**Battery-electric camera helicopter that flies itself**

**Who needs it and why**
- Police, fire and border services watch large areas for hours and search for people by day and night.
- They buy by public tender. Bids are scored on proven figures, spares and repair as well as price.

**Flight**
- One hour of cruise on one battery, cameras running, no further payload.
- 2.3 kg of the user's own payload besides the cameras.
- Take-off mass under the 25 kg class limit.
- Not noticed by ear at 500 m over open country.

**Cameras**
- One day camera and one thermal camera, steered together.
- View from straight down to at least 20° above the horizon, and at least 120° to either side of ahead.

**Field use**
- Sealed to IP67.
- Packs into pieces no longer than 1.3 m.
- Packing, assembly and battery change without tools.
- Stands on grass with at least 50 mm clear under everything but its legs.
- The user's technicians change the main motor and the control actuators with hand tools, and leave the sealed electronics shut.

**Must mate with**
- Existing payloads: four 25-way Micro-D sockets to MIL-DTL-83513, fixing holes 24.51 mm apart, 12 V, 50 W in total.

**Volume and cost**
- 150 a year.
- A premium product. Endurance and low noise come before price, but special tooling must pay for itself at this volume.

**Shop and suppliers**
- The maker has sheet-metal work, assembly benches, polymer printing, CNC machining and a paint line. Castings, mouldings, extrusions, composites, forgings, springs, circuit boards and surface treatment come from regular suppliers.

## Design

**One hour in the air sets the rotor**

I plan for about 17.5 kg without payload and 20 kg with it, well inside the 25 kg class. Ideal hover power is √(T³/2ρA). With a 1.6 m rotor and 17.6 kg that is 1,020 W. At a figure of merit of 0.65 and a drive efficiency of 0.85 the battery gives 1,850 W. A 2.27 m rotor brings this down to 1,300 W, so the large, slow rotor wins.

It can't grow much further. The tail rotor must stay behind the main disc, and a 2.7 m rotor would push it back by another 215 mm. The removed tail, 1,146 mm long with its rotor at its worst angle, would then be 1,361 mm and break the 1.3 m limit. Even at 2.27 m the two discs are only 7 mm apart in plan (1,322 − 180 − 1,135).

The battery is 72 lithium-ion cells of 3.6 V and 5.8 Ah, 12 groups of six: 1,503 Wh at 43.2 V.

**Turning it quietly**

At 1,200 rpm the tips move at 143 m/s. Loaded hover needs 870 W ideal, about 1,340 W at the shaft, or 10.7 N m. A small fast motor with a 6:1 reduction would be lighter, but adds mesh noise and a wearing stage. I choose a direct-drive outrunner rated at 14 N m, 20 N m peak. Its stator and magnets weigh 1.2 kg, and I accept that for the silence.

The motor stands between two pylons under a milled bridge. The hollow steel mast runs in two 6902 bearings. The upper one, in the bridge, takes the lift. The lower one floats on a wave washer in the stator carrier. In a 2 g pull-up the bridge carries 390 N. Beside its window two rails of 8 × 5 mm remain, with at most 7.3 N m on them: 109 MPa, against a yield of about 275 MPa for 6061-T6. Fatigue at the window's corners has still to be worked out. Deck, pylons and bridge are dowelled so that the bearings line up. A printed fan on the bell draws air up through the stator.

The tail rotor must balance 20 N m at 1.322 m, which is 15 N. Its own motor gives 0.4 N m at up to 7,000 rpm. With fixed pitch and variable speed there is no shaft or linkage in the boom, only wires.

**The head**

Each blade weighs 0.35 kg with its centre near 0.62 m: 0.35 × 0.62 × 125.7² = 3.4 kN. With the grip's parts I count 3.8 kN. One 12 mm spindle of case-hardened steel passes through the hub in two polyurethane dampers, so the two pulls meet in the spindle and not in the hub. Each grip turns on two needle bearings and one thrust bearing, held by an M6 screw tightened to 7 N m, about 5.8 kN. Hub, grips, sockets and forks are 7075. One 5 mm fitted bolt pins the hub to the mast: 20 N m across 12 mm is 1.7 kN per side, or 85 MPa in shear.

Three servos tilt and lift the swashplate. Their 20 mm horns turn 4 N m into 200 N. Two rockers and four links carry the motion up to the blades and drive the turning ring round. The links pivot on eccentric sleeves, which track the blades. The pitch link's ball lies 11 mm past the mast and 22 mm from the pitch axis, so a degree of teeter adds half a degree of pitch. The flight controller has to allow for that.

Each rocker turns on a bronze-backed bush lined with PTFE, 4 mm in the bore and 9.8 mm long. At the servos' full 4 N m two links load it with 600 N, 5.9 mm from its middle, so its inner edge bears 71 MPa of the 140 it may. Two ball bearings of 11 mm would fit too, but 6 mm apart the inner one would carry 890 N against the 350 N it may at rest. The servos would then have to stay near 1.5 N m, and the flight controller sends them only positions and can't limit their torque. A jammed rocker can bring the aircraft down. How long the bush's lining lasts is to be tested.

**A sealed body that sheds heat**

A moulded carbon shell would be light, but needs moulds and a separate heat path for a 20 W computer, an 8 W radio and the motor drive. At 150 a year I prefer aluminium: a keel with a cable trough, a deck, and five bays pocketed from 6061 block. Computer and radio pass their heat to ribbed lids, and the drive board to its bay's floor. Milling asks for rounded pocket corners, 5.5 mm in the bays. The body's gaskets are 1 mm silicone in a 0.8 mm gap, so metal meets metal and the squeeze is always a fifth.

Other processes follow quantity and shape. Rail, battery clamps, jaws and spine are sawn from 6063 extrusions. The battery skin is laser-cut and folded. Most gimbal pieces, the battery caps and the tail cone are sintered PA12, which is light and suits their awkward shapes. Only the cell frames, 600 a year, and the rubber feet get moulds. Blades, carbon tubes, motors, servos, bearings and cameras are bought.

**Battery, balance and wiring**

The battery is the one heavy thing I can move. It hangs on a dovetail rail with notches every 21.6 mm. One notch shifts 7 kg of 17.6, so the centre of gravity moves by 9 mm and can be set within about 5 mm. Two cam levers clamp it.

An 80 A fuse sits on the pack's plus plate, so no heavy plus wire is unfused. 8 AWG wires run in the keel to the power board and the motor drive. The motor plugs into a sealed socket in the deck as it is lowered. Tail power and antenna meet one blind-mate plug, which a key lines up first.

**Cameras and legs**

The gimbal hangs on four rubber isolators ahead of the nose, inside a guard. It pans ±150° and tilts from 90° down to 30° up, where a peg stops it. A brass weight balances the ball.

Two front legs and a tail leg spread the feet over 420 mm. Each front foot carries 85 N at rest. At the socket's mouth the lever is 131 mm, and the 12 × 9 mm carbon tube sees 96 MPa, or 290 MPa in a 3 g landing. Whether it bears that has to be asked of the tube's maker.

**Building and servicing**

Rail and harness go onto the keel, then deck, bays, pylons and boards. The stator follows. Mast, bell and bridge are pressed together on the bench and lowered as one. Then come servos, lids, the head built aside, tail, legs, gimbal and battery. For service, head and servos come off, four bridge screws free the rotor, and four more free the stator. Servo leads unplug outside the bays.

**Check against the brief**

- One hour: missed, as nothing is sure to be left for landing; the cruise power is to be tested. At 1,300 W the pack lasts 69 minutes; at the 34 A I allow for cruise, 61 minutes and no reserve. An empty pack can't land the aircraft safely, so each group needs at least a seventh cell; how many make a landing reserve has to be worked out, as every twelve add 0.9 kg. In the present three rows twelve would make four more columns and take 89 of the payload's 117 mm of rail, so they belong in a fourth row underneath; that is 19 mm deeper and leaves 74 mm to the ground.
- 2.3 kg payload: the lift is there, 10.7 of 14 N m. The place is tight: 117 mm of rail is free behind the battery, and the battery's lead loops through that space, so it must be led round the payload. Fit and balance are to be tested.
- Under 25 kg: met. My target is 16.8 kg empty, but the pieces sum to about 17.6, so 19.9 kg loaded, or 20.8 with seven cells in a group.
- Noise: to be tested.
- Camera view: partly missed. The axes reach 30° up, straight down, and 150° to each side. But the isolators' cups beside the gimbal hang down to 27 mm above the tilt axis, 64 mm out, and stand in the thermal camera's way when it looks up to the side. The cups, the lower ends of the gimbal's arms and the cups' braces, which cross the view near 120°, must all sit higher and still clear the yoke as it pans; how high has to be worked out from the lens's view at 20° up.
- IP67: to be tested. The main motor and fin stay open to water and rely on potting and sealed bearings. The split grommets in deck, pan housing and tilt pivot, and the tilt bearing's rubber seals, aren't made for immersion: the grommets need sealant, and the bearing a shaft seal.
- Pieces under 1.3 m: met. Tail 1,146, blade with fork 1,031, body 1,024 mm.
- No tools: met. Blades and tail come off by lock pins, legs by thumb screws, battery by levers.
- 50 mm clear: not sure. As drawn, 61 mm remain under the battery's lead, but each notch aft can hang its loop 11 mm lower, so the second breaks the limit. The lead needs a clip that holds it up, and how far the feet sink into grass is to be tested.
- Motor and actuators changed with the bays shut: met, if the motor's turning half is changed as one unit with mast and bridge, since the bearings are pressed on.
- Payload sockets: met, four of 25 ways with fixing holes 24.51 mm apart, and 60 W at 12 V where 50 W are asked.
- Cost: not costed. Whether the moulds and extrusion dies pay for themselves at 150 a year has to be worked out from quotes.

Two more weak spots remain. At the 75 A peak each cell gives 12.5 A against a rating of 12, so peaks must be short until the seventh cell brings this to 10.7 A. And the 7 mm between the rotor discs leaves no room for longer blades.

The model that follows still has six cells in a group and the low cups, with their braces and the lower ends of the gimbal's arms still low too. It also lacks the lead's clip and its way round the payload, the grommets' sealant and the tilt bearing's shaft seal. The cells hold up its release for flight, the rest its release for sale.

design.py (build123d, millimetres) builds the pieces and their assembly, and ends with product, the parts list, where each made piece names the folder of its shop programs. Its other words: bodies: what moves as one, the first standing still; joins: how the copies of a body hold; joints: a tree, each at 0 in the pose drawn; stops: copies that meet at the end of a range; loops: pins that close a linkage; cables: drawn only; order: each copy with the way it comes from, and how far; show: about six seconds of the product at work; yearly: how many are made in a year; spec: the ratings, loads, sizes and flows of such a product; drives: what moves each axis; tools: tool points with their payload; balances: it walks, flies, swims or balances. Part 1 of 5:

FILE: design.py
"""4: a battery-electric camera helicopter with a direct-driven two-blade rotor.

The origin lies on the floor under the mast; +x points to the tail, +y to the right.
One-off airframe pieces are built in these aircraft coordinates, the others around their own origin.
"""

import math
from functools import cache

from build123d import *


# Fuselage: a keel with a deck on it, and five sealed bays on the deck
RAIL_Z, KEEL_Z, SEAM_Z, DECK_Z, ROOF_Z = 173, 180, 203, 209, 254
BEAM, KEEL_NOSE, KEEL_END = 37, -438, 362  # half width, and the two ends
BILGE_Y, BILGE_Z = 25, 187  # the keel's lower chamfer
TROUGH_Y, TROUGH_Z, RIB_Z = 25, 182.5, 189  # cable way
BOLT_Y, BOLT_SEAT_Z, KEEL_SPOT_D = 30.5, 190, 6.2  # the screws that rise through keel and deck, and their counterbores
PANEL_Z, PANEL_H, DECK_SEAM_X = 193.5, 11, -364
KEEL_PANELS = ((-422, -320), (-251, -194), (-52, 10), (18, 104), (112, 216), (238, 322))
PAYLOAD_X, PAYLOAD_RECESS, PAYLOAD_SEAT, PAYLOAD_CLAMP_PITCH = (-284, -159), 53, 32, 43
MICRO_D_PITCH, MICRO_D_FLANGE, MICRO_D_BODY = 24.51, (30.1, 7.9, 2.4), (20.3, 6.9)  # Micro-D, 25 ways, MIL-DTL-83513
DOWEL_D, DOWEL_L, DOWEL_PRESS, DOWEL_SLIP, BAY_DOWEL_X = 3, 8, 2.99, 3.01, 30
VENT, STATIC_PORT = (90, 8), (89, 211)  # the hull breathes under the rear pylon, out of the rotor's wash
BAY_H, BAY_WALL, BAY_FLOOR, BAY_ROOM, LEDGE_H, BAY_R = 40, 4, 2, 27, 7, 5.5
LID_T, LID_SEAT, LID_INSET, RIB_PITCH = 5, 2.5, 5, 5.5
GASKET_T, GASKET_ROOM = 1, 0.8
# each bay: centre, length, half width, chamfer of the rear corners
COMPUTER_BAY = (-390, 146, 46, 9)
FLIGHT_BAY = (-255.5, 119, BEAM, 0)
DRIVE_BAY = (-135.5, 119, BEAM, 0)
RADIO_BAY = (167.5, 119, BEAM, 0)
TAIL_BAY = (295, 134, BEAM, 0)
BAYS = (COMPUTER_BAY, FLIGHT_BAY, DRIVE_BAY, RADIO_BAY, TAIL_BAY)
LEDGE_X, LEDGE_Y, LEDGE_CLEAR = (31, 43), 17.5, 1.5  # from a board's middle; the boards at battery voltage keep their copper this clear of the ledges
PORT_L, PORT_W, PORT_INSET = 16, 38, 17
BOARD_L, BOARD_W, BOARD_T, BOARD_HOLE_X, BOARD_HOLE_Y = 84, 52, 1.6, 37, 21
BOARD_Z = DECK_Z + LEDGE_H
DRIVE_BOARD_END, DRIVE_BOARD_T, RADIO_GAP = 52, 2.4, 12  # the drive board is longer and thicker, and the radio stands over the servo board
POWER_SOCKETS = {"flight": (15.5, -0.5), "flight signal": (7, 0), "tail": (24, -19), "tail signal": (27, 21.5), "switch": (-5, -21.5), "receiver": (17.5, 21.5), "battery": (5, -21.5), "servos": (7.5, 17.5)}
FLIGHT_SOCKETS = {"power": (36, 0), "power signal": (27.5, 9), "computer": (27.5, -8), "drive": (26, 21.5), "servos": (26, -21.5)}
PAYLOAD_PLUGS = [(x, s * 21) for s in (-1, 1) for x in (-1, 13)]
DRIVE_SOCKETS = {"Hall": (-26, -21.5), "flight": (-27.5, 21.5)}
SERVO_SOCKETS, SERVO_FEED, SERVO_SIGNAL = [(34.5, 10 * k) for k in (0, 1, -1)], (14, 20.5), (14, -20)
BATTERY_TERMINALS, SUPPLY_TERMINALS, PHASE_TERMINALS = [(34, s * 9) for s in (-1, 1)], [(44, s * 9) for s in (-1, 1)], [(10, -7 + 12 * k) for k in (-1, 0, 1)]  # for M4 ring lugs
FRONT_PYLON, REAR_PYLON = (-75, -53), (53, 106)
FRONT_PYLON_BOLTS, REAR_PYLON_BOLTS = (-62,), (77, 100)
RAIL_X, RAIL_Y, RAIL_WEB, NOTCH_PITCH, NOTCH_W, NOTCH_H = (-414, 329), 22, 3, 21.6, 8.2, 3.5
RAIL_SCREWS = [(-400 + 119 * k, 0) for k in range(7)]
GUARD_SCREW_Y, GUARD_SCREW_Z, NOSE_PLUG_Z = 39, 230, 230
STUB_X, STUB_D, STUB_H, SWITCH_X = 321, 32, 50, 347
SMA_D, JACK_TAIL, JACK_HEX, JACK_TOP, JACK_SEAT, JACK_BUSH_D, LUG_THREAD = 6.35, 5, 2, 8, 8, 9, 7  # all four antennas screw onto SMA jacks, 1/4-36 UNS
WHIP_X, WHIP_ROOT, WHIP_L, WHIP_D, LUG_SCREW_X, LUG_SCREW_Z, COAX_Z = 209, (47, 225), 133, 13, 5.5, 238, 231
INLET_X, INLET_SCREW_Y = 346, 14
TAIL_DRIVE_X, TAIL_DRIVE_Z = 333, 232.5  # the tail motor's speed controller, on the tail bay's right wall
COVER_X, COVER_Z, COVER_L, COVER_H, COVER_T, COVER_PITCH = 341, 229, 29, 13, 2, 22

# Main motor and mast
MOTOR_D, BELL_Z, FAN_Z, FAN_TOP, FAN_VANES = 95, 213.5, 253, 262, 16
BELL_SEAMS, SEAM_W, SEAM_DEPTH = (218, 249), 0.6, 0.3
STATOR_D, STATOR_BORE, STATOR_Z, STATOR_H, MAGNET_D = 82, 40, 214, 33, 92
WINDING_H = 1.5  # how far the coils stand out at each end
CARRIER_R, CARRIER_SCREW_R, SPOKE_ANGLE, FAN_SCREW_R = 44, 46.5, 22.5, 41.5
CARRIER_BORE, SEAT_TOP = 28.4, 216  # the lower bearing slides down this bore into its seat, and keeps the magnets off the stator on the way
PILOT_D, PILOT_H, WAVE_SEAT, WAVE_BORE, WAVE_D, WAVE_H = 32, 2, 28, 25, 27.6, 1.4
WAVE_T, WAVE_TURNS, WAVE_FREE = 0.35, 3, 2.3  # pressed flat, the wave washer is the mast's downward stop, and keeps the bell off the stator
PHASE_X, MOTOR_SOCKET_D, MOTOR_FLANGE_D, MOTOR_FLANGE_T, MOTOR_PLUG_D, MOTOR_PLUG_L, PHASE_Z = -38, 20, 23, 1.5, 17, 10, 194.5  # the stator plugs into the deck
MAST_D, JOURNAL_D, MAST_BORE, MAST_FOOT, COLLAR_TOP, MAST_STEP, MAST_TOP = 12, 15, 6, 207.5, 250, 276, 381
MAST_BEARING = (15, 28, 7, 19.2)  # 6902: bore, outside, width, over the inner ring
MAST_TRACK_R, MAST_BALL_D = (MAST_BEARING[0] + MAST_BEARING[1]) / 4, 3.2  # its row of balls
KEY_Z, KEY_W, KEY_L = 257.5, 5, 14  # DIN 6885
BRIDGE_Z, BRIDGE_TOP, BRIDGE_Y, BRIDGE_END = 265, 270, 22, 70
BRIDGE_SCREWS = [(x, s * 13) for x in (-59, 61) for s in (-1, 1)]
BRIDGE_DOWELS = [(-64, 0), (61, 0)]

# Servos and swashplate
SERVO_L, SERVO_W, SERVO_DOWN, SERVO_UP, SERVO_AXIS, SERVO_EAR = 40, 20, 26.7, 10, 10, 2.5
SERVO_HOLES = [(-SERVO_AXIS + a * 24, b * 5) for a in (-1, 1) for b in (-1, 1)]  # standard servo, 48 x 10
SERVO_X, SERVO_Y, SERVO_Z, SERVO_LEAD_X = -45, 16, 287.5, -67
REAR_SERVO_Y, REAR_SERVO_TILT = -10.5, 20
MOUNT_SCREWS, MOUNT_RIB_W, MOUNT_RIB_X = [(-31, -5), (-31, 5)], 8, -65
REAR_MOUNT_SCREWS = [(80, 0), (94, 0)]
SERVO_LEADS = [(SERVO_LEAD_X, -SERVO_Y), (SERVO_LEAD_X, SERVO_Y), (79, -21)]  # where their cables rise through deck and pylons
HORN_L, HORN_FOOT, HORN_TOP, HORN_TIP = 20, 11.8, 18.8, 13.5  # heights over the servo's ears
SPLINE_TEETH, SPLINE_D, SPLINE_CORE, SPLINE_TOP = 25, 5.9, 5.5, 15.4  # the standard 25-tooth servo spline
BALL_W, EYE_R, EYE_T, BARREL_R, BARREL_W, BUSH_D = 9, 5.5, 3, 4.5, 5.8, 5.5
SWASH_Z, SWASH_REAR_X, SWASH_BALL_Y, SWASH_SCREW_R, RETAINER_T = 326, 41, 22, 20.8, 1.5
SWASH_SIDE_X, SWASH_SIDE_Y = SERVO_X + HORN_TOP + BALL_W / 2, SERVO_Y + HORN_L
SWASH_BEARING, SWASH_BEARING_Z = (25, 37, 7, 28.8), -15  # 6805
SERVO_LINK_L = SWASH_Z - SERVO_Z

# Rotor head and blades
HUB_Z, HUB_D, HUB_END, STEM_X, STEM_Y, STEM_Z, HUB_BOLT_Z = 393, 26, 27, 11.5, 9, 350, 372
ROCKER_Z, ROCKER_ARM = (HUB_Z + SWASH_Z) / 2, 17
ROCKER_X, ROCKER_BOSS_D, ROCKER_BOSS_W, ROCKER_LAND_D, ROCKER_SHOULDER = 17, 11, 9.8, 6, 10
ROCKER_SEAT = ROCKER_X - ROCKER_SHOULDER / 2
LINK_X = ROCKER_X - BARREL_W / 2 - 3
HEAD_LINK_L = math.hypot(HUB_Z - ROCKER_Z, SWASH_BALL_Y - ROCKER_ARM)
HEAD_LINK_LEAN = math.degrees(math.atan2(SWASH_BALL_Y - ROCKER_ARM, HUB_Z - ROCKER_Z))
TRACKER_D, TRACKER_THROW, LINK_BUSH_D = 5, 0.4, 6  # the eccentrics that track the blades
HUB_BOLT_D, SLIT_Y, SLIT_W, SLIT_TOP = 5, 3.5, 1, 380
SPINDLE_D, SPINDLE_END, HUB_BORE, DAMPER_D, DAMPER_W, DAMPER_X = 12, 69, 14, 18, 10, 17.4
NEEDLE_OD, NEEDLE_W, NEEDLE_WALL, NEEDLE_D, NEEDLES, NEEDLE_X = 16, 10, 0.5, 1.5, 22, (28.2, 53)  # HK1210
THRUST_X, THRUST_BORE, THRUST_D, THRUST_RACE_T, THRUST_CAGE_T, SPINDLE_WASHER_T = 63.25, 8, 21, 2.75, 2, 3.5  # AXK0821 between an LS and an AS washer
GRIP_START, GRIP_END, GRIP_BORE, GRIP_FLAT, GRIP_BOLT_X, GRIP_BOLT_SEAT, ARM_SCREW_X = 28, 96, 21.5, 12, 84, 13.6, (41, 50)
ARM_END, ARM_RIB_W, ARM_LIP, ARM_LIP_END = 60, 5, 2, 56.5  # the pitch arm's foot straddles a rib on the grip
COLLAR_END, SHANK_D, LOCK_X, LOCK_DROP = 131, 22, 116, 6
SLOT_X, ROOT_T, FORK_T, BLADE_BOLT_X, FLUTE_W, FLUTE_DEPTH = 144, 14, 23, 176, 10.4, 1.5
BLADE_BOLT, GRIP_BOLT, TAIL_BLADE_BOLT, BOLT_FIT = (6, FORK_T, 34), (5, 27, 37), (3, 11, 17), 0.02  # thread, plain shank, length; how far their holes are reamed over
ROOT_BUSH_D, TAIL_ROOT_T, TAIL_BUSH_D = 10, 5, 5  # moulded into the blades
BLADE_SAG = 20
# radius, leading edge, trailing edge, thickness
BLADE_ROWS = ((160, -10, 12, 18), (166, -15, 17, 21), (190, -15, 17, 20), (230, -19, 35, 13), (275, -19, 51, 10), (320, -19, 60, 8), (500, -19.5, 59.5, 7.8), (700, -20, 59, 7.5),
              (740, -23, 56, 7.5), (930, -47, 31, 7), (960, -48, 29, 7), (990, -43, 31, 6.5), (1133, 25, 69, 4))

# Boom and tail
BOOM_Z, BOOM_D, BOOM_X = 214, 40, (428, 1150)
SOCKET_STEP, SOCKET_END, SPIGOT_D, SLEEVE_END = 381, 422, 38, 467
SOCKET_SCREWS = [(s * BOLT_Y, z) for z in (194, 238) for s in (-1, 1)]
SOCKET_DOWELS = [(s * BOLT_Y, 222) for s in (-1, 1)]
BOOM_PIN_X, BOOM_PIN_Z = 371, 231
TAIL_PLUG_Z, TAIL_PLUG_SCREW_Y, TAIL_PLUG_SEAT, RECEPTACLE_SCREW_Y = 220, 10, 366, 11
TAIL_STUB_X, TAIL_STUB_Z, CONE_FLAT, FIN_BOLT_X = 1200, 232.5, 13, (1267, 1285)
FIN_POST_D, FIN_POST_BORE, FIN_SPIGOT_D, FIN_SPIGOT_L, FIN_SEAT, FIN_THREAD = 10, 4.2, 6, 1.5, 1.8, 11.2
FIN_FOOT, FIN_TOP, FIN_Y, FIN_COVER_Y = BOOM_Z + CONE_FLAT, 368, 12, 10
FIN_OUTLINE = ((1219, FIN_FOOT), (1293, FIN_FOOT), (1355, FIN_TOP), (1303, FIN_TOP))
FIN_SCREWS = ((1248, 252), (1292, 244), (1314, 362), (1344, 362))
TAIL_X, TAIL_Z, TAIL_HUB_Y, TAIL_BOLT_R, TAIL_R, TAIL_ANGLE = 1322, 341, 54, 38, 180, 30
TAIL_MOTOR_HOLES = [(12.5 * math.cos(a), 12.5 * math.sin(a)) for a in (math.radians(12 + 90 * k) for k in range(4))]  # 4 x M3 on 25
TAIL_LEAD, CONE_LEAD_X, FIN_DRAIN = (TAIL_X - 6, TAIL_Z - 9), 1245, (1252, 229)
TAIL_SEAT_D, TAIL_HUB_FLAT = 5, 6
TAIL_BEARING, TAIL_BEARING_Y = (6, 15, 5, 8.8), 17  # 696

# Legs
LEG_D, LEG_FLAT, LEG_SEAT, FOOT_R = 12, 7, 50, 10
LEG_R, LEG_HEEL, LEG_LOCK, LEG_BOLT = 11, 18, 20, 8  # a front leg's socket: radius, length behind the bolt, place of the plunger, thread
TAIL_LEG_R, TAIL_LEG_HEEL, TAIL_LEG_LOCK, TAIL_LEG_BOLT = 10, 10, 15, 5
LEG_PIVOT, LEG_FOOT = (-86, -56, 207), (-210, -200, FOOT_R)
BRACKET_X, BRACKET_SCREW_X, BRACKET_SCREW_Z, BRACKET_EAR = (-111, -73), (-117, -67.5), 195, 5
TAIL_LEG_PIVOT, TAIL_LEG_FOOT = (1277, 0, 183), (1362, 0, FOOT_R)

# Battery: 12 groups of 6 cells in series; x is measured from its middle
PACK_X, PACK_Y, PACK_Z, PACK_TOP, PACK_CHAMFER = -89, 39, 93, 167, 10
PACK_END, PACK_KNEE, PACK_HEEL, CAP_T = 301, 144, 262, 3.5
SKIN_T, SKIN_R, SPINE_WEB = 1, 2, 2.5
SKIN_EDGE = ((PACK_HEEL - 2.1, PACK_Z + SKIN_T + SKIN_R), (PACK_END - CAP_T, PACK_KNEE + 1.2))
SKIN_SCREW_X, SKIN_SCREW_DOWN = [-285 + 114 * k for k in range(6)], 6.5
CAP_SCREWS = ((292.5, 149), (258.4, 101))
CELL_D, CELL_BAY, CELL_L, CELL_PITCH, CELL_Z, BUS_T = 21.3, 21.7, 70, 22.3, 105.8, 0.3  # 21700 cells in their sleeves
FRAME_Y, FRAME_START, FRAME_END, SPINE_EDGE_Z, LINER_T, SIDE_LINER_T, CELL_PAD_T = 22, 1.5, 280.5, 156.4, 0.25, 0.5, 2.5
SIDE_SCREWS = [(a * 10.5 * CELL_PITCH, z) for a in (-1, 1) for z in (98.5, 151.5)]
BMS_X, BMS_L, BMS_W, BMS_HOLE_X, BMS_HOLE_Y, BMS_GAP = 110, 150, 36, 70, 13, 6
WIRE_LANE, GUIDE_L, GUIDE_H, GUIDE_WALL = 7, 42, 6.6, 1.2  # the heavy wires lie in three lanes on the cells, under guides
BMS_PADS = ((45, -WIRE_LANE), (-17, 13.5), (57, 0), (45, WIRE_LANE))  # plus and minus of the cells and of the lead, whose wires are soldered on lying flat
BMS_SOCKETS = {"taps": (-70.5, 0), "thermistors": (-57, -9), "lead": (23, -13)}
TAB_X, TAB_W, TAB_R, TERMINAL_Y, TERMINAL_Z, TERMINAL_HEAD = 283.5, 14, 0.5, 15, 146, 3.5  # the end plates fold in onto M5 bolts, 30 apart as a MIDI fuse has them
FUSE_T, LUG_T, LUG_BARREL_D, LUG_RISE = 0.7, 0.8, 7, 13.2
VALLEYS, TAP_Z = [CELL_PITCH * (k + 0.5) for k in range(12)], 158.5  # where balance taps and vent gas pass the frames
TAP_X = [CELL_PITCH * (2 * k - 11.5) for k in range(11)]
BURST_X, BURST_D = (-145, -5), 20  # vents in the spine, under the rail
LEAD_D, LEAD_Z = 10, 152
CLAMP_X, CLAMP_L, CLAMP_Y, CLAMP_SCREW_X, CLAMP_PIN_Y, CLAMP_THREAD = (-300, 132), 46, 30, 15, 15, 12.5
CAM_R, CAM_THROW, CAM_PAST_CENTRE, CAM_T, CAM_PIN_D, CAM_WASHER_T = 7, 4.2, 25, 7, 6, 1
DISC_D, DISC_T, DISC_H, DISCS = 8, 0.5, 0.6, 4  # disc springs under each cam, 0.7 high when free
JAW_SPRING_X, JAW_SPRING_SEAT, JAW_SPRING_D, JAW_SPRING_WIRE = 14, 11.5, 3.6, 0.4

# Gimbal; its pieces are built around the point where the two axes cross
GIMBAL_X, GIMBAL_Z = -540, 169
BALL_Y, CHEEK_Y, CHEEK_OUT, CHEEK_FLOOR, CAP_TOP, YOKE_TOP = 36.5, 37.5, 45.5, 41, 52, 84
SHOULDER_FACETS, SHOULDER_Y = ((-20, 20, 33, 69), (-13, 13, 43, 60)), 48.5  # the faceted swell on each of the yoke's arms
FACE_X, BEZEL_T = -48, 4
# x, crown, shoulder (y, z), waist y, hip (y, z), chin (y, z)
BALL_ROWS = ((FACE_X + BEZEL_T, 49, 31, 18, 28, 28, -32, 15, -48), (-24, 50, BALL_Y, 20, BALL_Y, BALL_Y, -33, 18, -59), (5, 48, BALL_Y, 20, BALL_Y, BALL_Y, -33, 18, -51),
             (24, 42, BALL_Y, 18, BALL_Y, BALL_Y, -27, 18, -44), (36, 35, 32, 15, 32, 31, -24, 16, -40), (47, 26, 25, 9, 25, 24, -19, 13, -28), (58, 3, 14, -4, 14, 13, -13, 8, -17))
GIMBAL_MOTOR_D, GIMBAL_MOTOR_H, GIMBAL_MOTOR_BORE = 36, 17, 13
GIMBAL_MOTOR_HOLES = [(a * 7, b * 7) for a in (-1, 1) for b in (-1, 1)]
TILT_BEARING = (17, 26, 5, 19.9)  # 6803
TILT_RANGE, PEG_R, PEG_ANGLE, PIVOT_SCREW_R, SLIP_RING_SCREW_Y = (-90, 30), 19, 300, 12.3, 11
THERMAL_X, DAY_X, POST_Z, POST_END, WEIGHT_X = -21, -29, -5, 55, (29, 44)  # the lenses' faces, the bezel's post and its balance weight
CAMERA_SCREWS = ((THERMAL_X + 19, 18), (THERMAL_X + 33, 18), (DAY_X + 11, -28), (DAY_X + 33, -28))
CAMERA_Y, CARRIER_WALL, SHELF_Z, CARRIER_END, SUPPLY_T = 15, 2.5, (-15, -12), 17, 4  # the channel between the cameras, and the thermal core's supply board
PAN_FLOOR, PAN_DECK, PAN_SHOULDER, PAN_TOP = YOKE_TOP + GIMBAL_MOTOR_H, 104, 106, 113
PAN_LID_SCREWS = [(a * 29, b * 19) for a in (-1, 1) for b in (-1, 1)]
PAN_COVER_X, PAN_BOW_R, PAN_COVER_SCREWS = -23, 60, [(s * 28, 94) for s in (-1, 1)]
PAN_LEAD, PAN_ENTRY_X, PAN_ENTRY_Z = (-9.5, -12.6), 36, 108.5
ARM_KNEE, ARM_L, ARM_T, ARM_LEAN, ARM_SCREW_Y, ARM_SCREW_PITCH = (42, 110), 74, 5, 30, 29, 9
DAMPER_L, REAR_DAMPER_Y, REAR_DAMPER_Z, CROSSBAR_X = 12, 15, 266, (-477, -469)
HOOP_Z, HOOP_TOP, HOOP_SCREW_X, HOOP_SCREW_Z, HOOP_EAR_Y = 273, 288, -473, 280, 34

UP, DOWN, FORE, AFT, LEFT, RIGHT = (0, 0, 1), (0, 0, -1), (-1, 0, 0), (1, 0, 0), (0, -1, 0), (0, 1, 0)
SIDES = (-1, 1)
PRESS, LIGHT_PRESS, EYE_PRESS = 0.02, 0.01, 0.03  # how much a seat is under size: for large and small ball bearings, and in a link's eye
BOND_GAP = 0.4  # play of a glued seat in a sintered piece
THIN_GROMMET, LEAD_GROMMET, GIMBAL_GROMMET = (4.5, 2), (7, 3), (5.5, 3.5)  # hole and cable
HEAVY_WIRE_D = 5  # 8 AWG, 8.4 mm2, in ETFE
TAIL_WIRE_D, TAIL_GROMMET_D, TAIL_WIRE_R = 2.4, 8, 1.7  # 14 AWG, 1.9 mm2, in ETFE; three lie round the middle of a grommet
PITCH = {2: 0.4, 2.5: 0.45, 3: 0.5, 4: 0.7, 5: 0.8, 6: 1, SMA_D: 0.706, 8: 1.25}
CUT, KEEP = Mode.SUBTRACT, Mode.INTERSECT


# Sketches and features that many pieces use

def sin(degrees):
    return math.sin(math.radians(degrees))


def cos(degrees):
    return math.cos(math.radians(degrees))


def around(radius, count, start=0):
    return [(radius * cos(start + 360 * k / count), radius * sin(start + 360 * k / count)) for k in range(count)]


def facing(point, way, x=None):
    """The place at a point whose z runs along way."""
    return Location(Plane(origin=point, z_dir=way, x_dir=x))


def outline(points, r=0):
    """A polygon; a corner is rounded by its third number, or else by r."""
    with BuildSketch(mode=Mode.PRIVATE) as sketch:
        with BuildLine():
            Polyline([p[:2] for p in points], close=True)
        make_face()
        for p in points:
            if radius := p[2] if len(p) > 2 else r:
                fillet(sketch.vertices().sort_by_distance((p[0], p[1], 0))[0], radius)
    return sketch.sketch


def both_sides(points):
    """Half an outline, followed by its mirror image in the first coordinate."""
    return [*points, *((-p[0], *p[1:]) for p in reversed(points) if p[0])]


def both_ways(points):
    """Half an outline, followed by its mirror image in the second coordinate."""
    return [*points, *((p[0], -p[1], *p[2:]) for p in reversed(points) if p[1])]


def rects(spans, r=0):
    """Rectangles, each as (u0, u1, v0, v1)."""
    with BuildSketch(mode=Mode.PRIVATE) as sketch:
        for u0, u1, v0, v1 in spans:
            with Locations(((u0 + u1) / 2, (v0 + v1) / 2)):
                RectangleRounded(abs(u1 - u0), abs(v1 - v0), r) if r else Rectangle(abs(u1 - u0), abs(v1 - v0))
    return sketch.sketch


def discs(centres, d):
    with BuildSketch(mode=Mode.PRIVATE) as sketch:
        with Locations(*centres):
            Circle(d / 2)
    return sketch.sketch


def slot(a, b, w):
    with BuildSketch(mode=Mode.PRIVATE) as sketch:
        SlotCenterPoint(((a[0] + b[0]) / 2, (a[1] + b[1]) / 2), b, w)
    return sketch.sketch


def hexagon(af):
    return outline(around(af / 2 / cos(30), 6))


def pad(axis, sketch, start, end, mode=Mode.ADD):
    """Extrudes a sketch along an axis. It is drawn in (y, z) for "x", in (x, z) for "y" and in (x, y) for "z"."""
    plane, way = {"x": (Plane.YZ.offset(start), AFT), "y": (Plane.XZ.offset(-start), RIGHT), "z": (Plane.XY.offset(start), UP)}[axis]
    extrude([face.moved(plane.location) for face in sketch.faces()], end - start, dir=way, mode=mode)


def turned(profile, place=Location(), mode=Mode.ADD):
    """Revolves a profile of (radius, height) about the z of a place."""
    add(Solid.revolve(outline(profile).face().moved(Plane.XZ.location), 360, Axis.Z).moved(place), mode=mode)


def tube_profile(bore, d, start, end, inside=0, outside=0):
    """A ring's section, with chamfers on its inside and outside edges."""
    r, big = bore / 2, d / 2
    return list(dict.fromkeys([(r, start + inside), (r + inside, start), (big - outside, start), (big, start + outside), (big, end - outside), (big - outside, end), (r + inside, end), (r, end - inside)]))


def holes(points, out, profile):
    """Cuts a hole of a profile of (radius, depth) at each point of a face that looks toward out."""
    tool = Solid.revolve(outline([(0, -profile[0][1]), *((r, -depth) for r, depth in profile)]).face().moved(Plane.XZ.location), 360, Axis.Z)
    add([tool.moved(facing(p, out)) for p in points], mode=CUT)


def bore(points, out, d, depth, lead=0):
    holes(points, out, [(d / 2 + lead, 0), *([(d / 2, lead)] if lead else []), (d / 2, depth), (0, depth)])


def drill(points, out, d, depth, tip=140):
    holes(points, out, [(d / 2, 0), (d / 2, depth), (0, depth + d / 2 / math.tan(math.radians(tip / 2)))])


def tap(points, out, d, depth):
    """A blind thread; its core hole goes two pitches deeper."""
    core, end = (d - PITCH[d]) / 2, depth + 2 * PITCH[d]
    holes(points, out, [(d / 2, 0), (d / 2, depth), (core, depth), (core, end), (0, end + core / math.tan(math.radians(70)))])


def countersink(points, out, d, depth):
    """For an ISO 10642 screw."""
    clear = {3: 3.4, 4: 4.5}[d]
    holes(points, out, [(1.12 * d, 0), (clear / 2, 1.12 * d - clear / 2), (clear / 2, depth), (0, depth)])


def dowel_holes(points, out, d):
    drill(points, out, d, DOWEL_L / 2 + 1)


def strut(a, b, w, h):
    """A bar from a to b, w wide and h high."""
    way = Vector(b) - Vector(a)
    plane = Plane(origin=a, z_dir=way, x_dir=way.cross(Vector(UP)))
    extrude(rects([(-w / 2, w / 2, -h / 2, h / 2)], 1).face().moved(plane.location), way.length, dir=way.normalized())


def at_z(points, z):
    return [(x, y, z) for x, y in points]


def at_y(points, y):
    return [(x, y, z) for x, z in points]


def at_x(points, x):
    return [(x, y, z) for y, z in points]


def point(place, p=(0, 0, 0)):
    return tuple((place * Pos(p)).position)


ALONG_X = facing((0, 0, 0), AFT, RIGHT)
ALONG_BOOM = facing((0, 0, BOOM_Z), AFT, RIGHT)


# Fuselage

def bay_bolts(bay):
    """Where the keel's screws enter a bay, measured from its centre."""
    end = bay[1] / 2 - LID_INSET
    along = {COMPUTER_BAY: (0, end - 2), TAIL_BAY: (-end, 0)}.get(bay, (-end, end))
    return [(x, s * BOLT_Y) for x in along for s in SIDES]


def lid_screws(bay):
    _, length, half, nick = bay
    return [(x, s * (half - LID_INSET)) for x in (LID_INSET - length / 2, 0, length / 2 - LID_INSET - nick) for s in SIDES]


def board_x(bay):
    return BAY_WALL + 1.5 + (BOARD_L - bay[1]) / 2


def board_holes(x=0):
    return [(x + a * BOARD_HOLE_X, b * BOARD_HOLE_Y) for a in SIDES for b in SIDES]


def port_x(bay):
    return bay[1] / 2 - PORT_INSET


def port(x, rim=0):
    return x - PORT_L / 2 - rim, x + PORT_L / 2 + rim, -PORT_W / 2 - rim, PORT_W / 2 + rim


def bay_plan(bay, inset=0):
    _, length, half, nick = bay
    x, y = length / 2 - inset, half - inset
    rear = [(x - nick + 0.6 * inset, y), (x, y - nick + 0.6 * inset)] if nick else [(x, y)]
    return outline(both_ways([(-x, y), *rear]), 2.6)


def bay_lobes(bay, y):
    _, length, _, nick = bay
    return [(9.5 - length / 2, -4, -y, y), (4, length / 2 - 9.5 - nick, -y, y)]


def bay_room(bay):
    end = bay[1] / 2 - BAY_WALL
    return rects([(-end, end, -BAY_ROOM, BAY_ROOM), *bay_lobes(bay, bay[2] - BAY_WALL)], BAY_R)


KEEL_BOLTS = [(bay[0] + x, y) for bay in BAYS for x, y in bay_bolts(bay)] + [(x, s * BOLT_Y) for x in FRONT_PYLON_BOLTS + REAR_PYLON_BOLTS for s in SIDES]
PORTS = [bay[0] + port_x(bay) for bay in BAYS]
KEEL_PLAN = both_ways([(KEEL_NOSE, BEAM - 8), (KEEL_NOSE + 8, BEAM), (KEEL_END, BEAM)])
KEEL_POCKETS = ((-420, -396), (-384, -330), (-244, -207), (-56, 71), (119, 216), (239, 289), (301, 328))

CARRIER_SCREWS = [(a * CARRIER_SCREW_R * cos(SPOKE_ANGLE), b * CARRIER_SCREW_R * sin(SPOKE_ANGLE)) for a in SIDES for b in SIDES]
BAY_DOWELS = [(a * BAY_DOWEL_X, -BOLT_Y) for a in SIDES]
PYLON_DOWELS = [(x, s * BOLT_Y) for x in (-70, 71) for s in SIDES]
DECK_DOWELS = [(bay[0] + x, y) for bay in BAYS for x, y in BAY_DOWELS] + PYLON_DOWELS


def trough():
    return rects([(KEEL_NOSE + 18, KEEL_END - 4, -TROUGH_Y, TROUGH_Y)] + [(a, b, 4 - BEAM, BEAM - 4) for a, b in KEEL_POCKETS], BAY_R)


def payload_windows(width, high, r):
    return rects([(x - width / 2, x + width / 2, PANEL_Z - high / 2, PANEL_Z + high / 2) for x in PAYLOAD_X], r)


def make_keel():
    with BuildPart() as keel:
        pad("x", outline(both_sides([(BILGE_Y, KEEL_Z), (BEAM, BILGE_Z), (BEAM, SEAM_Z)])), KEEL_NOSE, KEEL_END)
        pad("z", outline(KEEL_PLAN), KEEL_Z, SEAM_Z, KEEP)
        pad("y", outline([(KEEL_NOSE, KEEL_Z), (KEEL_NOSE + 16, KEEL_Z), (KEEL_NOSE, KEEL_Z + 16)]), -BEAM, BEAM, CUT)
        # the cable trough, with a rib along its floor for the rail's screws
        pad("z", trough(), RIB_Z, SEAM_Z, CUT)
        pad("z", rects([(KEEL_NOSE + 18, RAIL_X[1], s * 3.5, s * TROUGH_Y) for s in SIDES], BAY_R), TROUGH_Z, SEAM_Z, CUT)
        holes(at_z(KEEL_BOLTS, KEEL_Z), DOWN, [(KEEL_SPOT_D / 2, 0), (KEEL_SPOT_D / 2, BOLT_SEAT_Z - KEEL_Z), (1.7, BOLT_SEAT_Z - KEEL_Z), (1.7, 23), (0, 23)])
        tap(at_z(RAIL_SCREWS, KEEL_Z), DOWN, 4, 6.1)
        bore([(INLET_X, 0, KEEL_Z)], DOWN, 18.1, RIB_Z - KEEL_Z)
        tap([(INLET_X, s * INLET_SCREW_Y, KEEL_Z) for s in SIDES], DOWN, 2.5, 6.8)
        tap(at_x(SOCKET_SCREWS[:2], KEEL_END), AFT, 4, 8)
        low, high = PANEL_Z - PANEL_H / 2, PANEL_Z + PANEL_H / 2
        for s in SIDES:
            pad("y", rects([(a, b, low, high) for a, b in KEEL_PANELS], 2.6), s * BEAM, s * (BEAM - 1.5), CUT)
            pad("y", payload_windows(PAYLOAD_RECESS, PANEL_H, 2.6), s * BEAM, s * (BEAM - 2), CUT)
            pad("y", payload_windows(MICRO_D_FLANGE[0] + 1, MICRO_D_FLANGE[1] + 0.7, 1.6), s * BEAM, s * PAYLOAD_SEAT, CUT)
            pad("y", payload_windows(MICRO_D_BODY[0] + 0.5, MICRO_D_BODY[1] + 0.2, 1.6), s * BEAM, s * TROUGH_Y, CUT)
            tap([(x + a * MICRO_D_PITCH / 2, s * PAYLOAD_SEAT, PANEL_Z) for x in PAYLOAD_X for a in SIDES], (0, s, 0), 2, 4.4)
            tap([(x + a * PAYLOAD_CLAMP_PITCH / 2, s * (BEAM - 2), PANEL_Z) for x in PAYLOAD_X for a in SIDES], (0, s, 0), 2.5, 6)
            tap([(x, s * BEAM, BRACKET_SCREW_Z) for x in BRACKET_SCREW_X], (0, s, 0), 5, 8.2)
    return keel.part


def make_deck():
    """It stands on a land round each screw, and so squeezes the keel's gasket by a fifth."""
    with BuildPart() as deck:
        pad("z", outline(KEEL_PLAN), SEAM_Z + GASKET_ROOM, DECK_Z)
        pad("z", discs(KEEL_BOLTS, 6), SEAM_Z, DECK_Z)
        pad("z", discs([(DECK_SEAM_X, s * (BEAM + 0.2)) for s in SIDES], 1.6), SEAM_Z, DECK_Z, CUT)
        # hollow underneath except below the motor
        pad("z", rects([(KEEL_NOSE + 18, FRONT_PYLON[1], -TROUGH_Y, TROUGH_Y), (REAR_PYLON[0], KEEL_END - 4, -TROUGH_Y, TROUGH_Y)], BAY_R), SEAM_Z, DECK_Z - 2, CUT)
        pad("z", rects([port(x, 4) for x in PORTS], BAY_R + 2), DECK_Z - GASKET_ROOM, DECK_Z, CUT)
        pad("z", rects([port(x) for x in PORTS], BAY_R), SEAM_Z, DECK_Z, CUT)
        pad("z", discs([VENT], 12), SEAM_Z + GASKET_ROOM, DECK_Z)
        bore(at_z([VENT], DECK_Z), UP, 6, 6)
        bore(at_z(SERVO_LEADS, DECK_Z), UP, LEAD_GROMMET[0], 6)
        pad("z", discs(CARRIER_SCREWS, 8), SEAM_Z, DECK_Z)
        bore(at_z(KEEL_BOLTS, DECK_Z), UP, 3.4, 6)
        tap(at_z(CARRIER_SCREWS, DECK_Z), UP, 3, 3.8)
        bore(at_z(DECK_DOWELS, DECK_Z), UP, DOWEL_PRESS, 6)
        bore([(0, 0, DECK_Z)], UP, PILOT_D + 0.02, PILOT_H + 0.3)
        bore([(0, 0, DECK_Z)], UP, WAVE_SEAT, DECK_Z - MAST_FOOT + WAVE_H)
        pad("z", slot((PHASE_X, -2), (PHASE_X, 2), MOTOR_FLANGE_D + 0.2), DECK_Z - MOTOR_FLANGE_T, DECK_Z, CUT)
        bore([(PHASE_X, 0, DECK_Z)], UP, MOTOR_FLANGE_D + 0.2, MOTOR_FLANGE_T + GASKET_ROOM)
        bore([(PHASE_X, 0, DECK_Z)], UP, MOTOR_SOCKET_D + 0.2, 6)
    return deck.part


def make_keel_gasket():
    with BuildPart() as gasket:
        pad("z", outline(KEEL_PLAN), 0, GASKET_T)
        pad("z", trough(), 0, GASKET_T, CUT)
        bore(at_z(KEEL_BOLTS, GASKET_T), UP, 6.6, GASKET_T)
    return gasket.part


def make_rail():
    with BuildPart() as rail:
        pad("x", outline(RAIL_SECTION), *RAIL_X)
        pad("y", rects([(x - NOTCH_W / 2, x + NOTCH_W / 2, RAIL_Z, RAIL_Z + NOTCH_H) for x in NOTCHES]), -RAIL_Y, RAIL_Y, CUT)
        countersink(at_z(RAIL_SCREWS, KEEL_Z - RAIL_WEB), DOWN, 4, RAIL_WEB)
    return rail.part


RAIL_SECTION = both_sides([(RAIL_Y - 4, KEEL_Z), (RAIL_Y, KEEL_Z - 4), (RAIL_Y, RAIL_Z + 1), (RAIL_Y - 1, RAIL_Z), (11, RAIL_Z), (11, KEEL_Z - RAIL_WEB)])
NOTCHES = [CLAMP_X[0] + NOTCH_PITCH * k for k in range(-3, 29)]


def bay_housing(bay, panel):
    """A milled box with ledges for a board, a cable port in its floor and a recessed panel on each side."""
    _, length, half, _ = bay
    end, board = length / 2 - BAY_WALL, board_x(bay)
    pad("z", bay_plan(bay), 0, BAY_H)
    pad("z", bay_room(bay), LEDGE_H, BAY_H, CUT)
    pad("z", rects([(-end, end, -LEDGE_Y, LEDGE_Y), (board - LEDGE_X[0], board + LEDGE_X[0], -BAY_ROOM, BAY_ROOM), (board + LEDGE_X[1], end, -BAY_ROOM, BAY_ROOM)], BAY_R), BAY_FLOOR, LEDGE_H, CUT)
    pad("z", rects([port(port_x(bay))], BAY_R), 0, BAY_FLOOR, CUT)
    tap(at_z(lid_screws(bay), BAY_H), UP, 2.5, 6.5)
    tap(at_z(board_holes(board), LEDGE_H), UP, 2.5, 4.2)
    tap(at_z(bay_bolts(bay), 0), DOWN, 3, 7)
    dowel_holes(at_z(BAY_DOWELS, 0), DOWN, DOWEL_SLIP)
    left, right, low, step = panel
    shape = outline([(left, low), (right, low), (right, BAY_H - 7), (step + 9, BAY_H - 7), (step, BAY_H - 16), (left, BAY_H - 16)], 2.6)
    for s in SIDES:
        pad("y", shape, s * half, s * (half - 1.5), CUT)


def make_computer_bay():
    _, length, half, _ = COMPUTER_BAY
    with BuildPart() as bay:
        bay_housing(COMPUTER_BAY, (-66, 58, 15, -22))
        for s in SIDES:
            pad("x", outline([(s * half, 0), (s * half, 8), (s * (half - 8), 0)]), -length / 2, length / 2, CUT)
        tap([(-length / 2, s * GUARD_SCREW_Y, GUARD_SCREW_Z - DECK_Z) for s in SIDES], FORE, 3, 7)
        bore([(-length / 2, 0, NOSE_PLUG_Z - DECK_Z)], FORE, 8.2, BAY_WALL)
    return bay.part


@cache
def make_middle_bay():
    with BuildPart() as bay:
        bay_housing(FLIGHT_BAY, (-52, 54, 7, -14))
    return bay.part


def make_radio_bay():
    x = WHIP_X - RADIO_BAY[0]
    with BuildPart() as bay:
        bay_housing(RADIO_BAY, (-52, 28, 7, -14))
        for s in SIDES:
            bore([(x, s * BEAM, COAX_Z - DECK_Z)], (0, s, 0), THIN_GROMMET[0], BAY_WALL + 1)
            bore([(x + a * LUG_SCREW_X, s * BEAM, LUG_SCREW_Z - DECK_Z) for a in SIDES], (0, s, 0), 2.5, BAY_WALL + 3)
    return bay.part


def make_tail_bay():
    end = TAIL_BAY[1] / 2
    with BuildPart() as bay:
        bay_housing(TAIL_BAY, (-60, 27, 7, -22))
        for s in SIDES:
            front, rear = ((COVER_X + a * COVER_PITCH / 2 - TAIL_BAY[0], s * BEAM, COVER_Z - DECK_Z) for a in SIDES)
            bore([front], (0, s, 0), 2.5, BAY_WALL)
            tap([rear], (0, s, 0), 2.5, 3.7)
        tap([(end, y, z - DECK_Z) for y, z in SOCKET_SCREWS[2:]], AFT, 4, 7.2)
        dowel_holes([(end, y, z - DECK_Z) for y, z in SOCKET_DOWELS], AFT, DOWEL_SLIP)
        bore([(end, 0, TAIL_PLUG_Z - DECK_Z)], AFT, 12.1, BAY_WALL)
        countersink([(end, s * RECEPTACLE_SCREW_Y, TAIL_PLUG_Z - DECK_Z) for s in SIDES], AFT, 3, BAY_WALL)
    return bay.part


@cache
def make_bay_cover():
    with BuildPart() as cover:
        pad("z", rects([(-COVER_L / 2, COVER_L / 2, -COVER_H / 2, COVER_H / 2)], 2), 0, COVER_T)
        bore([(a * COVER_PITCH / 2, 0, COVER_T) for a in SIDES], UP, 2.9, COVER_T)
    return cover.part


def bay_lid(bay, ribs_end, notched):
    """A ribbed lid with a recess for its gasket, and notches that sink its screws."""
    _, length, half, _ = bay
    count = int((half - 12) / RIB_PITCH)
    pad("z", bay_plan(bay), 0, LID_T)
    pad("z", bay_plan(bay, 1), 0, GASKET_ROOM, CUT)
    pad("z", rects([(-length, ribs_end, k * RIB_PITCH - 1.75, k * RIB_PITCH + 1.75) for k in range(-count, count + 1)], 1.7), LID_SEAT, LID_T, CUT)
    pad("z", rects([(x - 3.5, x + 3.5, y - math.copysign(3.5, y), y + math.copysign(10, y)) for x, y in notched], 2.6), LID_SEAT, LID_T, CUT)
    bore(at_z(lid_screws(bay), LID_T), UP, 2.9, LID_T)


def make_computer_lid():
    with BuildPart() as lid:
        bay_lid(COMPUTER_BAY, COMPUTER_BAY[1], [p for p in lid_screws(COMPUTER_BAY) if p[0]])
    return lid.part


@cache
def make_middle_lid():
    with BuildPart() as lid:
        bay_lid(FLIGHT_BAY, FLIGHT_BAY[1], lid_screws(FLIGHT_BAY))
    return lid.part


def make_tail_lid():
    with BuildPart() as lid:
        bay_lid(TAIL_BAY, 4, lid_screws(TAIL_BAY))
        pad("z", discs([(STUB_X - TAIL_BAY[0], 0)], 14), LID_T - JACK_SEAT, LID_T)
        bore([(STUB_X - TAIL_BAY[0], 0, LID_T)], UP, SMA_D, JACK_SEAT)
        bore([(SWITCH_X - TAIL_BAY[0], 0, LID_T)], UP, 12.2, LID_T)
    return lid.part


def bay_gasket(bay):
    with BuildPart() as gasket:
        pad("z", bay_plan(bay, 1.2), 0, GASKET_T)
        pad("z", bay_room(bay), 0, GASKET_T, CUT)
        bore(at_z(lid_screws(bay), GASKET_T), UP, 2.9, GASKET_T)
    return gasket.part


def make_computer_gasket():
    return bay_gasket(COMPUTER_BAY)


@cache
def make_middle_gasket():
    return bay_gasket(FLIGHT_BAY)


def make_tail_gasket():
    return bay_gasket(TAIL_BAY)


@cache
def make_port_gasket():
    with BuildPart() as gasket:
        pad("z", rects([port(0, 3.7)], BAY_R + 2), 0, GASKET_T)
        pad("z", rects([port(0, 0.3)], BAY_R), 0, GASKET_T, CUT)
    return gasket.part


PYLON_SECTION = both_sides([(BEAM, DECK_Z), (BEAM, ROOF_Z), (BRIDGE_Y, BRIDGE_Z)])

def make_front_pylon():
    a, b = FRONT_PYLON
    with BuildPart() as pylon:
        pad("x", outline(PYLON_SECTION), a, b)
        pad("z", outline(both_ways([(a, BEAM), (b - 4, BEAM), (b, BEAM - 4)])), DECK_Z, BRIDGE_Z, KEEP)
        pad("z", rects([(a + 2.5, b - 2.5, -TROUGH_Y, TROUGH_Y)], BAY_R), DECK_Z, DECK_Z + 43, CUT)
        tap([(x, s * BOLT_Y, DECK_Z) for x in FRONT_PYLON_BOLTS for s in SIDES], DOWN, 3, 7)
        tap(at_z(BRIDGE_SCREWS[:2], BRIDGE_Z), UP, 4, 8)
        dowel_holes(at_z(PYLON_DOWELS[:2], DECK_Z), DOWN, DOWEL_SLIP)
        dowel_holes(at_z(BRIDGE_DOWELS[:1], BRIDGE_Z), UP, DOWEL_SLIP)
        bore(at_z(SERVO_LEADS[:2], BRIDGE_Z), UP, LEAD_GROMMET[0], 14)
    return pylon.part


def make_rear_pylon():
    a, b = REAR_PYLON
    with BuildPart() as pylon:
        pad("z", outline(both_ways([(a, BRIDGE_Y), (BRIDGE_END + 1, BEAM), (b, BEAM)])), DECK_Z, ROOF_Z)
        pad("y", outline([(a, BRIDGE_Z), (BRIDGE_END - 3, BRIDGE_Z), (BRIDGE_END + 3, ROOF_Z, 3.2), (BRIDGE_END + 5, ROOF_Z), (BRIDGE_END + 5, ROOF_Z - 1), (a, ROOF_Z - 1)]), -BRIDGE_Y, BRIDGE_Y)
        pad("z", rects([(a + 3, b - 3, -18, 18), (a + 9, b - 3, -TROUGH_Y, TROUGH_Y), (83, 95, 4 - BEAM, BEAM - 4)], BAY_R), DECK_Z, ROOF_Z - 6, CUT)
        tap([(x, s * BOLT_Y, DECK_Z) for x in REAR_PYLON_BOLTS for s in SIDES], DOWN, 3, 7)
        tap(at_z(BRIDGE_SCREWS[2:], BRIDGE_Z), UP, 4, 8)
        bore(at_z(REAR_MOUNT_SCREWS, ROOF_Z), UP, 3, 6)
        dowel_holes(at_z(PYLON_DOWELS[2:], DECK_Z), DOWN, DOWEL_SLIP)
        dowel_holes(at_z(BRIDGE_DOWELS[1:], BRIDGE_Z), UP, DOWEL_SLIP)
        bore(at_z(SERVO_LEADS[2:], ROOF_Z), UP, LEAD_GROMMET[0], 6)
        for s in SIDES:
            bore(at_y([STATIC_PORT], s * BEAM), (0, s, 0), 2, 5)
            pad("y", rects([(86, 101, DECK_Z + 12, ROOF_Z - 12)], 2.6), s * BEAM, s * (BEAM - 1.5), CUT)
    return pylon.part


@cache
def make_whip_lug():
    """The wedge on the radio bay's right wall that points a whip antenna down and out."""
    y, z = WHIP_ROOT
    with BuildPart() as lug:
        pad("x", outline([(BEAM, z - 9), (y - 9, z - 9), (y + 7, z + 7), (y - 4, z + 18), (BEAM, z + 18)]), -9.5, 9.5)
        tap([(0, y, z)], (0, 1, -1), SMA_D, LUG_THREAD)
        drill([(0, BEAM, COAX_Z)], LEFT, THIN_GROMMET[0], 3.5)
        holes([(a * LUG_SCREW_X, y + 7, LUG_SCREW_Z) for a in SIDES], RIGHT, [(2.6, 0), (2.6, 11), (1.45, 11), (1.45, 17), (0, 17)])
    return lug.part


def bare_board(front, rear, width, centres, pegs=(), t=BOARD_T):
    with BuildPart() as board:
        pad("z", rects([(front, rear, -width / 2, width / 2)], 3), 0, t)
        bore(at_z(centres, t), UP, 2.7, t)
        if pegs:
            bore(at_z(pegs, t), UP, 1.7, t)
    return board.part


def bay_board(rear=BOARD_L / 2, t=BOARD_T, pegs=()):
    return bare_board(-BOARD_L / 2, rear, BOARD_W, board_holes(), pegs, t)


def make_flight_board():
    return bay_board()


def make_drive_board():
    return bay_board(DRIVE_BOARD_END, DRIVE_BOARD_T)


def make_servo_board():
    """With holes for the pegs of its Nano-Fit sockets."""
    sockets = [*((place, 2.5) for place in SERVO_SOCKETS), (SERVO_FEED, 1.25)]
    return bay_board(pegs=[(x + 2.5, y + s * half) for (x, y), half in sockets for s in SIDES])


def make_power_board():
    return bay_board()


# Main motor and mast

CARRIER_FOOT, STATOR_TOP, FLOATING_SEAT = DECK_Z - PILOT_H, STATOR_Z + STATOR_H, MAST_BEARING[1] / 2 + 0.005
CARRIER_PROFILE = [(FLOATING_SEAT + 0.3, CARRIER_FOOT), (PILOT_D / 2 - 0.5, CARRIER_FOOT), (PILOT_D / 2 - 0.01, CARRIER_FOOT + 0.5), (PILOT_D / 2 - 0.01, DECK_Z), (CARRIER_SCREW_R + 4.5, DECK_Z), (CARRIER_SCREW_R + 4.5, DECK_Z + 3),
                   (23, DECK_Z + 3), (23, STATOR_Z), (STATOR_BORE / 2 - 0.02, STATOR_Z), (STATOR_BORE / 2 - 0.02, STATOR_TOP - 0.5), (19.5, STATOR_TOP), (CARRIER_BORE / 2 + 1, STATOR_TOP),
                   (CARRIER_BORE / 2, STATOR_TOP - 1), (CARRIER_BORE / 2, SEAT_TOP + 1), (FLOATING_SEAT, SEAT_TOP), (FLOATING_SEAT, CARRIER_FOOT + 0.3)]
SPOKES = [(SPOKE_ANGLE * k, *((CARRIER_SCREW_R + 6, 9) if k % 8 in (1, 7) else (CARRIER_R, 3))) for k in range(16) if k % 8]  # angle, reach, width


def make_stator_carrier():
    """Its pilot sits in the deck, and four arms screw it down from above. The cooling air enters between the spokes; the lower bearing comes in from above, on the mast, and floats on a wave washer."""
    with BuildSketch() as star:
        Circle(24)
        for angle, reach, width in SPOKES:
            Rectangle(reach, width, angle, (Align.MIN, Align.CENTER))
        fillet([v for v in star.vertices() if math.hypot(v.X, v.Y) < 25 and abs(v.Y) > 1], 1.6)
    with BuildPart() as carrier:
        turned(CARRIER_PROFILE)
        pad("z", star.sketch, CARRIER_FOOT, STATOR_TOP, KEEP)
        countersink(at_z(CARRIER_SCREWS, DECK_Z + 3), UP, 3, 3)
    return carrier.part


BELL_PROFILE = [(MAGNET_D / 2 + 0.42, BELL_Z), (MOTOR_D / 2 - 0.5, BELL_Z), (MOTOR_D / 2, BELL_Z + 0.5), (MOTOR_D / 2, FAN_Z), (13, FAN_Z), (13, BRIDGE_Z - 3), (9.5, BRIDGE_Z - 3), (9.5, BRIDGE_Z),
                (JOURNAL_D / 2, BRIDGE_Z), (JOURNAL_D / 2, COLLAR_TOP + 0.4), (JOURNAL_D / 2 + 0.4, COLLAR_TOP), (38, COLLAR_TOP), (38, COLLAR_TOP - 2), (MAGNET_D / 2 + 0.02, COLLAR_TOP - 2), (MAGNET_D / 2 + 0.02, BELL_Z + 0.4)]


def make_bell():
    with BuildPart() as bell:
        turned(BELL_PROFILE)
        for z in BELL_SEAMS:
            turned(tube_profile(MOTOR_D - 2 * SEAM_DEPTH, MOTOR_D + 2, z, z + SEAM_W), mode=CUT)
        bore(at_z(around(25, 8, 22.5), FAN_Z), UP, 16, 3)
        bore(at_z(around(FAN_SCREW_R, 4), FAN_Z), UP, 2.5, 5)
        pad("z", rects([(0, JOURNAL_D / 2 + 2.3, -KEY_W / 2, KEY_W / 2)]), COLLAR_TOP, BRIDGE_Z, CUT)
    return bell.part


def make_fan():
    """Draws air up through the stator and throws it out between radial vanes."""
    screws = around(FAN_SCREW_R, 4)
    with BuildPart() as fan:
        turned(tube_profile(28, MOTOR_D, FAN_TOP - 1.5, FAN_TOP))
        turned(tube_profile(70, MOTOR_D, FAN_Z, FAN_Z + 1))
        with BuildSketch(Plane.XY.offset(FAN_Z)):
            with PolarLocations(38, FAN_VANES):
                Rectangle(18, 1.5)
        extrude(amount=FAN_TOP - FAN_Z - 1)
        pad("z", discs(screws, 8), FAN_Z, FAN_TOP - 1)
        holes(at_z(screws, FAN_TOP), UP, [(2.6, 0), (2.6, 5), (1.45, 5), (1.45, 9), (0, 9)])
    return fan.part


JOURNAL_R, SLIDE_R = JOURNAL_D / 2 + 0.003, MAST_D / 2 - 0.015
MAST_PROFILE = [(MAST_BORE / 2, MAST_FOOT), (JOURNAL_R - 0.5, MAST_FOOT), (JOURNAL_R, MAST_FOOT + 0.5), (JOURNAL_R, MAST_FOOT + 7), (9.5, MAST_FOOT + 7), (9.5, COLLAR_TOP), (JOURNAL_R, COLLAR_TOP),
                (JOURNAL_R, MAST_STEP - 1.5), (SLIDE_R, MAST_STEP), (SLIDE_R, MAST_TOP - 0.5), (SLIDE_R - 0.5, MAST_TOP), (MAST_BORE / 2, MAST_TOP)]


def make_mast():
    with BuildPart() as mast:
        turned(MAST_PROFILE)
        pad("x", slot((0, KEY_Z - (KEY_L - KEY_W) / 2), (0, KEY_Z + (KEY_L - KEY_W) / 2), KEY_W - PRESS), JOURNAL_D / 2 - 3, JOURNAL_D, CUT)
        bore([(0, MAST_D / 2, HUB_BOLT_Z)], RIGHT, HUB_BOLT_D, MAST_D)
    return mast.part


def make_bridge():
    """Spans the motor from pylon to pylon, and takes the rotor's lift from the upper mast bearing."""
    _, outside, width, _ = MAST_BEARING
    with BuildPart() as bridge:
        pad("z", rects([(FRONT_PYLON[0], BRIDGE_END, -BRIDGE_Y, BRIDGE_Y)], 5), BRIDGE_Z, BRIDGE_TOP)
        pad("z", discs([(0, 0)], 35), BRIDGE_TOP, BRIDGE_Z + width + 3)
        pad("z", rects([(23, 51, -14, 14)], BAY_R), BRIDGE_Z, BRIDGE_TOP, CUT)
        bore([(0, 0, BRIDGE_Z)], DOWN, outside - PRESS, width, 0.4)
        bore([(0, 0, BRIDGE_Z)], DOWN, 23, width + 3)
        bore(at_z(BRIDGE_SCREWS, BRIDGE_TOP), UP, 4.5, 5)
        bore(at_z(MOUNT_SCREWS, BRIDGE_TOP), UP, 3, 5)
        bore(at_z(BRIDGE_DOWELS, BRIDGE_TOP), UP, DOWEL_PRESS, 5)
        # notched, so that it lifts off past the servos' leads
        pad("z", rects([(x - 20, x + 4.6, y - math.copysign(4.6, y), 3 * y) for x, y in SERVO_LEADS[:2]], 4.6), BRIDGE_Z, BRIDGE_TOP, CUT)
    return bridge.part


# Servos and swashplate

SERVO_PLACES = [facing((SERVO_X, s * SERVO_Y, SERVO_Z), AFT, DOWN) for s in SIDES]
SERVO_PLACES.append(facing((SWASH_REAR_X + HORN_L, REAR_SERVO_Y, SERVO_Z), RIGHT, (-cos(REAR_SERVO_TILT), 0, sin(REAR_SERVO_TILT))))
HORN_PLACES = [facing((SERVO_X, s * SERVO_Y, SERVO_Z), AFT, (0, s, 0)) for s in SIDES] + [facing(point(SERVO_PLACES[2]), RIGHT, FORE)]


def make_servo_mount():
    face, middle = SERVO_X + SERVO_EAR, SERVO_Z + SERVO_AXIS
    with BuildPart() as mount:
        pad("x", outline(both_sides([(29, BRIDGE_TOP), (29, middle + 23), (24, middle + 28)])), face, face + 6)
        pad("z", rects([(face + 3, -26, -10, 10)]), BRIDGE_TOP, BRIDGE_TOP + 4)
        pad("y", outline([(face, BRIDGE_TOP), (MOUNT_RIB_X, BRIDGE_TOP), (MOUNT_RIB_X, middle + 10), (face, middle + 28)]), -MOUNT_RIB_W / 2, MOUNT_RIB_W / 2)
        pad("x", rects([(s * SERVO_Y - 10.3, s * SERVO_Y + 10.3, middle - 20.3, middle + 20.3) for s in SIDES], 2.1), face, face + 6, CUT)
        bore([point(place, (*p, SERVO_EAR)) for place in SERVO_PLACES[:2] for p in SERVO_HOLES], FORE, 3, 6)
        bore(at_z(MOUNT_SCREWS, BRIDGE_TOP + 4), UP, 3.4, 4)
    return mount.part


def make_rear_servo_mount():
    def seen(*corners):
        return [point(SERVO_PLACES[2], (u, v, 0))[::2] for u, v in corners]

    back = REAR_SERVO_Y - 5
    with BuildPart() as mount:
        pad("y", outline([*seen((18, -9), (18, 13.5), (-38, 13.5)), (99, ROOF_Z), (75, ROOF_Z), (75, ROOF_Z + 7), *seen((-24, -13))[:1], (*seen((-30.3, -10.3))[0], 2.1),
                          (*seen((-30.3, 10.3))[0], 2.1), (*seen((10.3, 10.3))[0], 2.1), *seen((10.3, -9))]), back, REAR_SERVO_Y)
        pad("z", rects([(75, 99, REAR_SERVO_Y, 5)]), ROOF_Z, ROOF_Z + 4)
        bore([point(SERVO_PLACES[2], (*p, 0)) for p in SERVO_HOLES], RIGHT, 3, 5)
        bore(at_z(REAR_MOUNT_SCREWS, ROOF_Z + 4), UP, 3.4, 4)
    return mount.part


def spline(play=0):
    return [(r * cos(angle), r * sin(angle)) for k in range(SPLINE_TEETH) for r, angle in (((SPLINE_D + play) / 2, 360 * k / SPLINE_TEETH), ((SPLINE_CORE + play) / 2, 360 * (k + 0.5) / SPLINE_TEETH))]


@cache
def make_horn():
    with BuildPart() as horn:
        pad("z", discs([(0, 0)], 11), HORN_FOOT, HORN_TOP)
        pad("z", slot((0, 0), (HORN_L, 0), 7.5), HORN_TIP, HORN_TOP)
        bore([(0, 0, HORN_FOOT)], DOWN, SPLINE_CORE, SPLINE_TOP + 1 - HORN_FOOT)  # deeper than the teeth, for the broach's chips
        pad("z", outline(spline(0.02)), HORN_FOOT, SPLINE_TOP, CUT)
        bore([(0, 0, HORN_TOP)], UP, 3.4, 7)
        bore([(HORN_L, 0, HORN_TOP)], UP, 3, 7)
    return horn.part


@cache
def make_servo_link():
    with BuildPart() as link:
        pad("z", discs([(0, 0), (SERVO_LINK_L, 0)], 2 * EYE_R) + rects([(0, SERVO_LINK_L, -2.5, 2.5)]), -EYE_T / 2, EYE_T / 2)
        bore(at_z([(0, 0), (SERVO_LINK_L, 0)], EYE_T / 2), UP, 8 - EYE_PRESS, EYE_T)
    return link.part


def make_guide_link():
    """The rear servo's link. It is hinged on the horn, and so keeps the fixed ring from turning."""
    with BuildPart() as link:
        pad("z", discs([(SERVO_LINK_L, 0)], 2 * EYE_R) + rects([(0, SERVO_LINK_L, -BARREL_W / 2, BARREL_W / 2)]), -2, 2)
        pad("y", discs([(0, 0)], 2 * BARREL_R), -BARREL_W / 2, BARREL_W / 2)
        bore([(SERVO_LINK_L, 0, 2)], UP, 8 - EYE_PRESS, 4)
        bore([(0, BARREL_W / 2, 0)], RIGHT, BUSH_D, BARREL_W)
    return link.part
